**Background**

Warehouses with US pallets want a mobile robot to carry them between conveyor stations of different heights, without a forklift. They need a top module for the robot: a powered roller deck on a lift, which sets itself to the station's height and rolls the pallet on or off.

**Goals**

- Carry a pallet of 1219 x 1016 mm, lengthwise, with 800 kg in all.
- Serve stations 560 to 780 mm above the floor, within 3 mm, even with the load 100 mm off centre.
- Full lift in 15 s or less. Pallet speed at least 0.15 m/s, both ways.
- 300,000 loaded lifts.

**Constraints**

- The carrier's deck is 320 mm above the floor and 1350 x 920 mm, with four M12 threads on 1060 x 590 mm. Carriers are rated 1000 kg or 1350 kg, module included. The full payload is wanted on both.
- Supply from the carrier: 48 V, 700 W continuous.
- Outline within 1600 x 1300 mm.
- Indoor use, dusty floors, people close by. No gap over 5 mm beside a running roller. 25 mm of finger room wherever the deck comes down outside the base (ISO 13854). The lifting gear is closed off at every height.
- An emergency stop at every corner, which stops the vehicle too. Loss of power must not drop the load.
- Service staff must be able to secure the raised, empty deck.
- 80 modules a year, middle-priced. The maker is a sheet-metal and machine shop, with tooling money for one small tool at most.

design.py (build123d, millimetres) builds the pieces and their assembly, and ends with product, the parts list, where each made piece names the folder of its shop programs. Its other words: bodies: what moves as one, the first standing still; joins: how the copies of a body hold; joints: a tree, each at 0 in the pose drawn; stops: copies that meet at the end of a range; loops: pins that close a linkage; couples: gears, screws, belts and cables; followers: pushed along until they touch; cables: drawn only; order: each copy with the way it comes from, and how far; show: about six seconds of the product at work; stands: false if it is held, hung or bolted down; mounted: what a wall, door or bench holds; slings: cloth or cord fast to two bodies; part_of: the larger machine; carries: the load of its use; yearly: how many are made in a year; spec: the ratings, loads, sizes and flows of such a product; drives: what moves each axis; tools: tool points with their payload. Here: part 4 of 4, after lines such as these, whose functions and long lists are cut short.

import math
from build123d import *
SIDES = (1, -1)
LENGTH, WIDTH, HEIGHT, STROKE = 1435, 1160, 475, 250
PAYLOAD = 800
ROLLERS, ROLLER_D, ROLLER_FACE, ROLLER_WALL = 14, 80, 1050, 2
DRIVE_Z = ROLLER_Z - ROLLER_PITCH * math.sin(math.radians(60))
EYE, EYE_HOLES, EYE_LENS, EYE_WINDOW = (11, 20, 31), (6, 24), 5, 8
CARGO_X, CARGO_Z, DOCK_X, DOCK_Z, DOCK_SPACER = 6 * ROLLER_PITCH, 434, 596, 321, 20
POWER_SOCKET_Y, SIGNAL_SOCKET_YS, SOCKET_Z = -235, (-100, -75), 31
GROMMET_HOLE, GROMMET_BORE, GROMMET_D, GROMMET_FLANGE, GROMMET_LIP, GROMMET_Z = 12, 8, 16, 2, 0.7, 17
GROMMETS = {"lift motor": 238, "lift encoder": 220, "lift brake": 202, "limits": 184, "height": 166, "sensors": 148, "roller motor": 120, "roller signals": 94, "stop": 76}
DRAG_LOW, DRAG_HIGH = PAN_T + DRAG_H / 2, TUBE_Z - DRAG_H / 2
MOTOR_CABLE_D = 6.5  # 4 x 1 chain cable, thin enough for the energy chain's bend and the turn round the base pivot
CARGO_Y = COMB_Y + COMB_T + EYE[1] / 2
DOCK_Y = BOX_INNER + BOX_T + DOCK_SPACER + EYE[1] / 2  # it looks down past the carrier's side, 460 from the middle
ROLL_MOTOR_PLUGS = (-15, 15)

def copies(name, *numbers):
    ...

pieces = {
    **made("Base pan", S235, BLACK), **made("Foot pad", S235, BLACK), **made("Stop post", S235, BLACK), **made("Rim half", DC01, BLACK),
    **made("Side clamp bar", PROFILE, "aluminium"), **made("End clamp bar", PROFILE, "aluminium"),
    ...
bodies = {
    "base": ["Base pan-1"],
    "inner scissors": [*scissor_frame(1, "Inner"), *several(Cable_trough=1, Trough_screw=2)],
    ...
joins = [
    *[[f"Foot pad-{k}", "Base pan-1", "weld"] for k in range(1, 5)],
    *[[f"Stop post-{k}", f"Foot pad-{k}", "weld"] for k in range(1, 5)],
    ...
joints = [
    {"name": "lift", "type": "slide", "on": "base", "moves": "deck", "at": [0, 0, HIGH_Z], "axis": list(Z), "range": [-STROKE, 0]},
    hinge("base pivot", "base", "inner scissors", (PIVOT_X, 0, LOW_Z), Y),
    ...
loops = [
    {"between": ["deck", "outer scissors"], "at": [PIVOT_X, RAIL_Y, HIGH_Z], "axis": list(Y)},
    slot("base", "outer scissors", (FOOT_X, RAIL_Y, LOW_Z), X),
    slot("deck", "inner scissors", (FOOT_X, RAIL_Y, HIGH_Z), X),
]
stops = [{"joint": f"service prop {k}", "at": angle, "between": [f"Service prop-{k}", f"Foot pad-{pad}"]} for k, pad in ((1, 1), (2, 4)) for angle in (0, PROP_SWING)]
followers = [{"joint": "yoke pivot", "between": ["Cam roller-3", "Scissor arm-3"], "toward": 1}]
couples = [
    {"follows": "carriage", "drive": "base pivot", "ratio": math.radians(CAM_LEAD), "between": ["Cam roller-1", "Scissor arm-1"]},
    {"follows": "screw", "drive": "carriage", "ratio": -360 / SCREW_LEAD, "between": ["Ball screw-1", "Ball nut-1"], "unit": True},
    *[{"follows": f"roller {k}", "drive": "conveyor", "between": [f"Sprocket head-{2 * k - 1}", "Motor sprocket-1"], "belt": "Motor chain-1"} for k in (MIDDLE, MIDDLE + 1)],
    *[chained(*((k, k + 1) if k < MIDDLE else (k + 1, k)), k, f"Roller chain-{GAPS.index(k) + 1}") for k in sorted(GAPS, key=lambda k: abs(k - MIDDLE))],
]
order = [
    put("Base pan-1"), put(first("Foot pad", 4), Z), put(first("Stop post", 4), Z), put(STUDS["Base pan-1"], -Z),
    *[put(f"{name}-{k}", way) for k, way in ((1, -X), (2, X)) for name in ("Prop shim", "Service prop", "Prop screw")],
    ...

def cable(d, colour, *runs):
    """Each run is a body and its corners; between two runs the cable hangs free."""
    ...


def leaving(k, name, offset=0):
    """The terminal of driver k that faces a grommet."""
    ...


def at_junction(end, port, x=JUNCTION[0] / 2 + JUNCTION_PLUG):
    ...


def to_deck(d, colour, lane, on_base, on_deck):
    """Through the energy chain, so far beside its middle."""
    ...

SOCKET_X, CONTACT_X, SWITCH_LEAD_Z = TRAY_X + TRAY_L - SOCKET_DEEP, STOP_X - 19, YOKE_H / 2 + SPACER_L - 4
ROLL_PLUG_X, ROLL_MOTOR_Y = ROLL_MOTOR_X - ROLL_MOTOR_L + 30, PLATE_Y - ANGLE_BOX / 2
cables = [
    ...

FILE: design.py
    to_deck(MOTOR_CABLE_D, "orange", -8.3, (leaving(1, "roller motor"), (-455, GROMMETS["roller motor"], GROMMET_Z), (-490, 106, 12)),
            (70, (-571, 105, DRAG_HIGH), (-571, 150, 363), (-608, 205, 363), (-608, 445, 368), (-608, 478, 342), (-608, 514, 342), (-420, 514, 342),
             *[(x, ROLL_MOTOR_Y + ROLL_MOTOR_PLUGS[1], DRIVE_Z) for x in (-340, ROLL_PLUG_X)])),
    to_deck(6, "green", 8, (leaving(1, "roller signals"), (-455, GROMMETS["roller signals"], GROMMET_Z)),
            (95, (-571, 150, DRAG_HIGH), (-571, 200, 363), (-594, 240, 363), (-594, 443, 368), (-594, 468, 342), (-594, 496, 342), (-420, 496, 342),
             *[(x, ROLL_MOTOR_Y + ROLL_MOTOR_PLUGS[0], DRIVE_Z) for x in (-340, ROLL_PLUG_X)])),
    to_deck(6, "yellow", 16, ((SOCKET_X, SIGNAL_SOCKET_YS[0] + 3, SOCKET_Z), (-180, SIGNAL_SOCKET_YS[0] + 3, SOCKET_Z), (-230, -78, SOCKET_Z), (-340, -78, SOCKET_Z), (-390, -78, 14),
                              (-390, GROMMETS["stop"], 14), (-412, GROMMETS["stop"], GROMMET_Z), (-455, GROMMETS["stop"], GROMMET_Z)),
            (120, (-565, 190, DRAG_HIGH), (-565, 245, 383), (-565, 285, 383), (-605.5, 285, 383), (-605.5, -430, 383), (-605.5, -503, 348), (-400, -503, 335),
             at_junction(-1, 4, 300), at_junction(-1, 4))),

    *[lead for s in SIDES for lead in (
        cable(4, "yellow", ("deck", at_junction(s, 3), at_junction(s, 3, 570), (s * 612, -521, 336), (s * CONTACT_X, -521, 336))),
        cable(4, "yellow", ("deck", at_junction(s, 1), at_junction(s, 1, 584), (s * 584, -485, 340), (s * 584, -445, 390), (s * 584, 485, 390), (s * 610, 524, 386),
                            (s * 610, 524, 338), (s * CONTACT_X, 524, 338))),
        cable(3.5, "black", ("deck", at_junction(s, 2), at_junction(s, 2, CARGO_X), (s * CARGO_X, -472, 340), (s * CARGO_X, -445, 372),
                             (s * CARGO_X, -CARGO_Y, 372), (s * CARGO_X, -CARGO_Y, CARGO_Z))),
        cable(3.5, "black", ("deck", at_junction(s, 5), at_junction(s, 5, 540), (s * 570, -503, 333), (s * DOCK_X, -503, 333), (s * DOCK_X, -DOCK_Y - EYE[1] / 2, 333))))],
]

product = {
    "name": "Pallet roller top module with lift",
    "yearly": 80,
    "pieces": pieces,
    "bodies": bodies,
    "joins": joins,
    "joints": joints,
    "loops": loops,
    "stops": stops,
    "followers": followers,
    "couples": couples,
    "slings": [["Bellows-1", "base", "deck"], ["Energy chain-1", "base", "deck"]],
    "drives": [
        # At its limit of 10 A the motor pulls with 19 kN on the screw (24 without any loss), which lifts 15 kN at every height. It cannot pull the deck down:
        # the deck comes down on the rollers by its weight, and stays behind on anything that is in its way
        {"joint": "lift", "by": ["Lift gearbox-1", "Lift gearbox shaft-1"], "rated": 13600, "peak": 15000, "speed": 20, "brake": True},
        {"joint": "conveyor", "by": ["Roller gearbox-1", "Roller gearbox shaft-1"], "rated": 40, "peak": 60, "speed": 250, "brake": True},
    ],
    "tools": [{"on": "Finger guard-1", "at": [0, 0, HEIGHT], "payload_kg": PAYLOAD}],
    "carries": [{"on": copies("Roller tube", *range(2, ROLLERS)), "newtons": PAYLOAD * 9.81}],
    "cables": cables,
    "order": order,
    "show": [
        {"move": {"lift": -STROKE}, "seconds": 1.8},
        {"move": {"conveyor": 720}, "seconds": 1.4, "steady": True},
        {"move": {"lift": 0}, "seconds": 1.8},
        {"move": {"conveyor": 0}, "seconds": 1.4, "steady": True},
    ],
    "stands": False,
    "mounted": ["Base pan-1"],  # four M12 into the carrier's deck, reached with the deck raised, the bellows lifted and both service props up
    "part_of": "autonomous mobile robot",
    "spec": {"size": [LENGTH, WIDTH, HEIGHT], "grams": 290000, "volts": 48, "watts": 700},
}
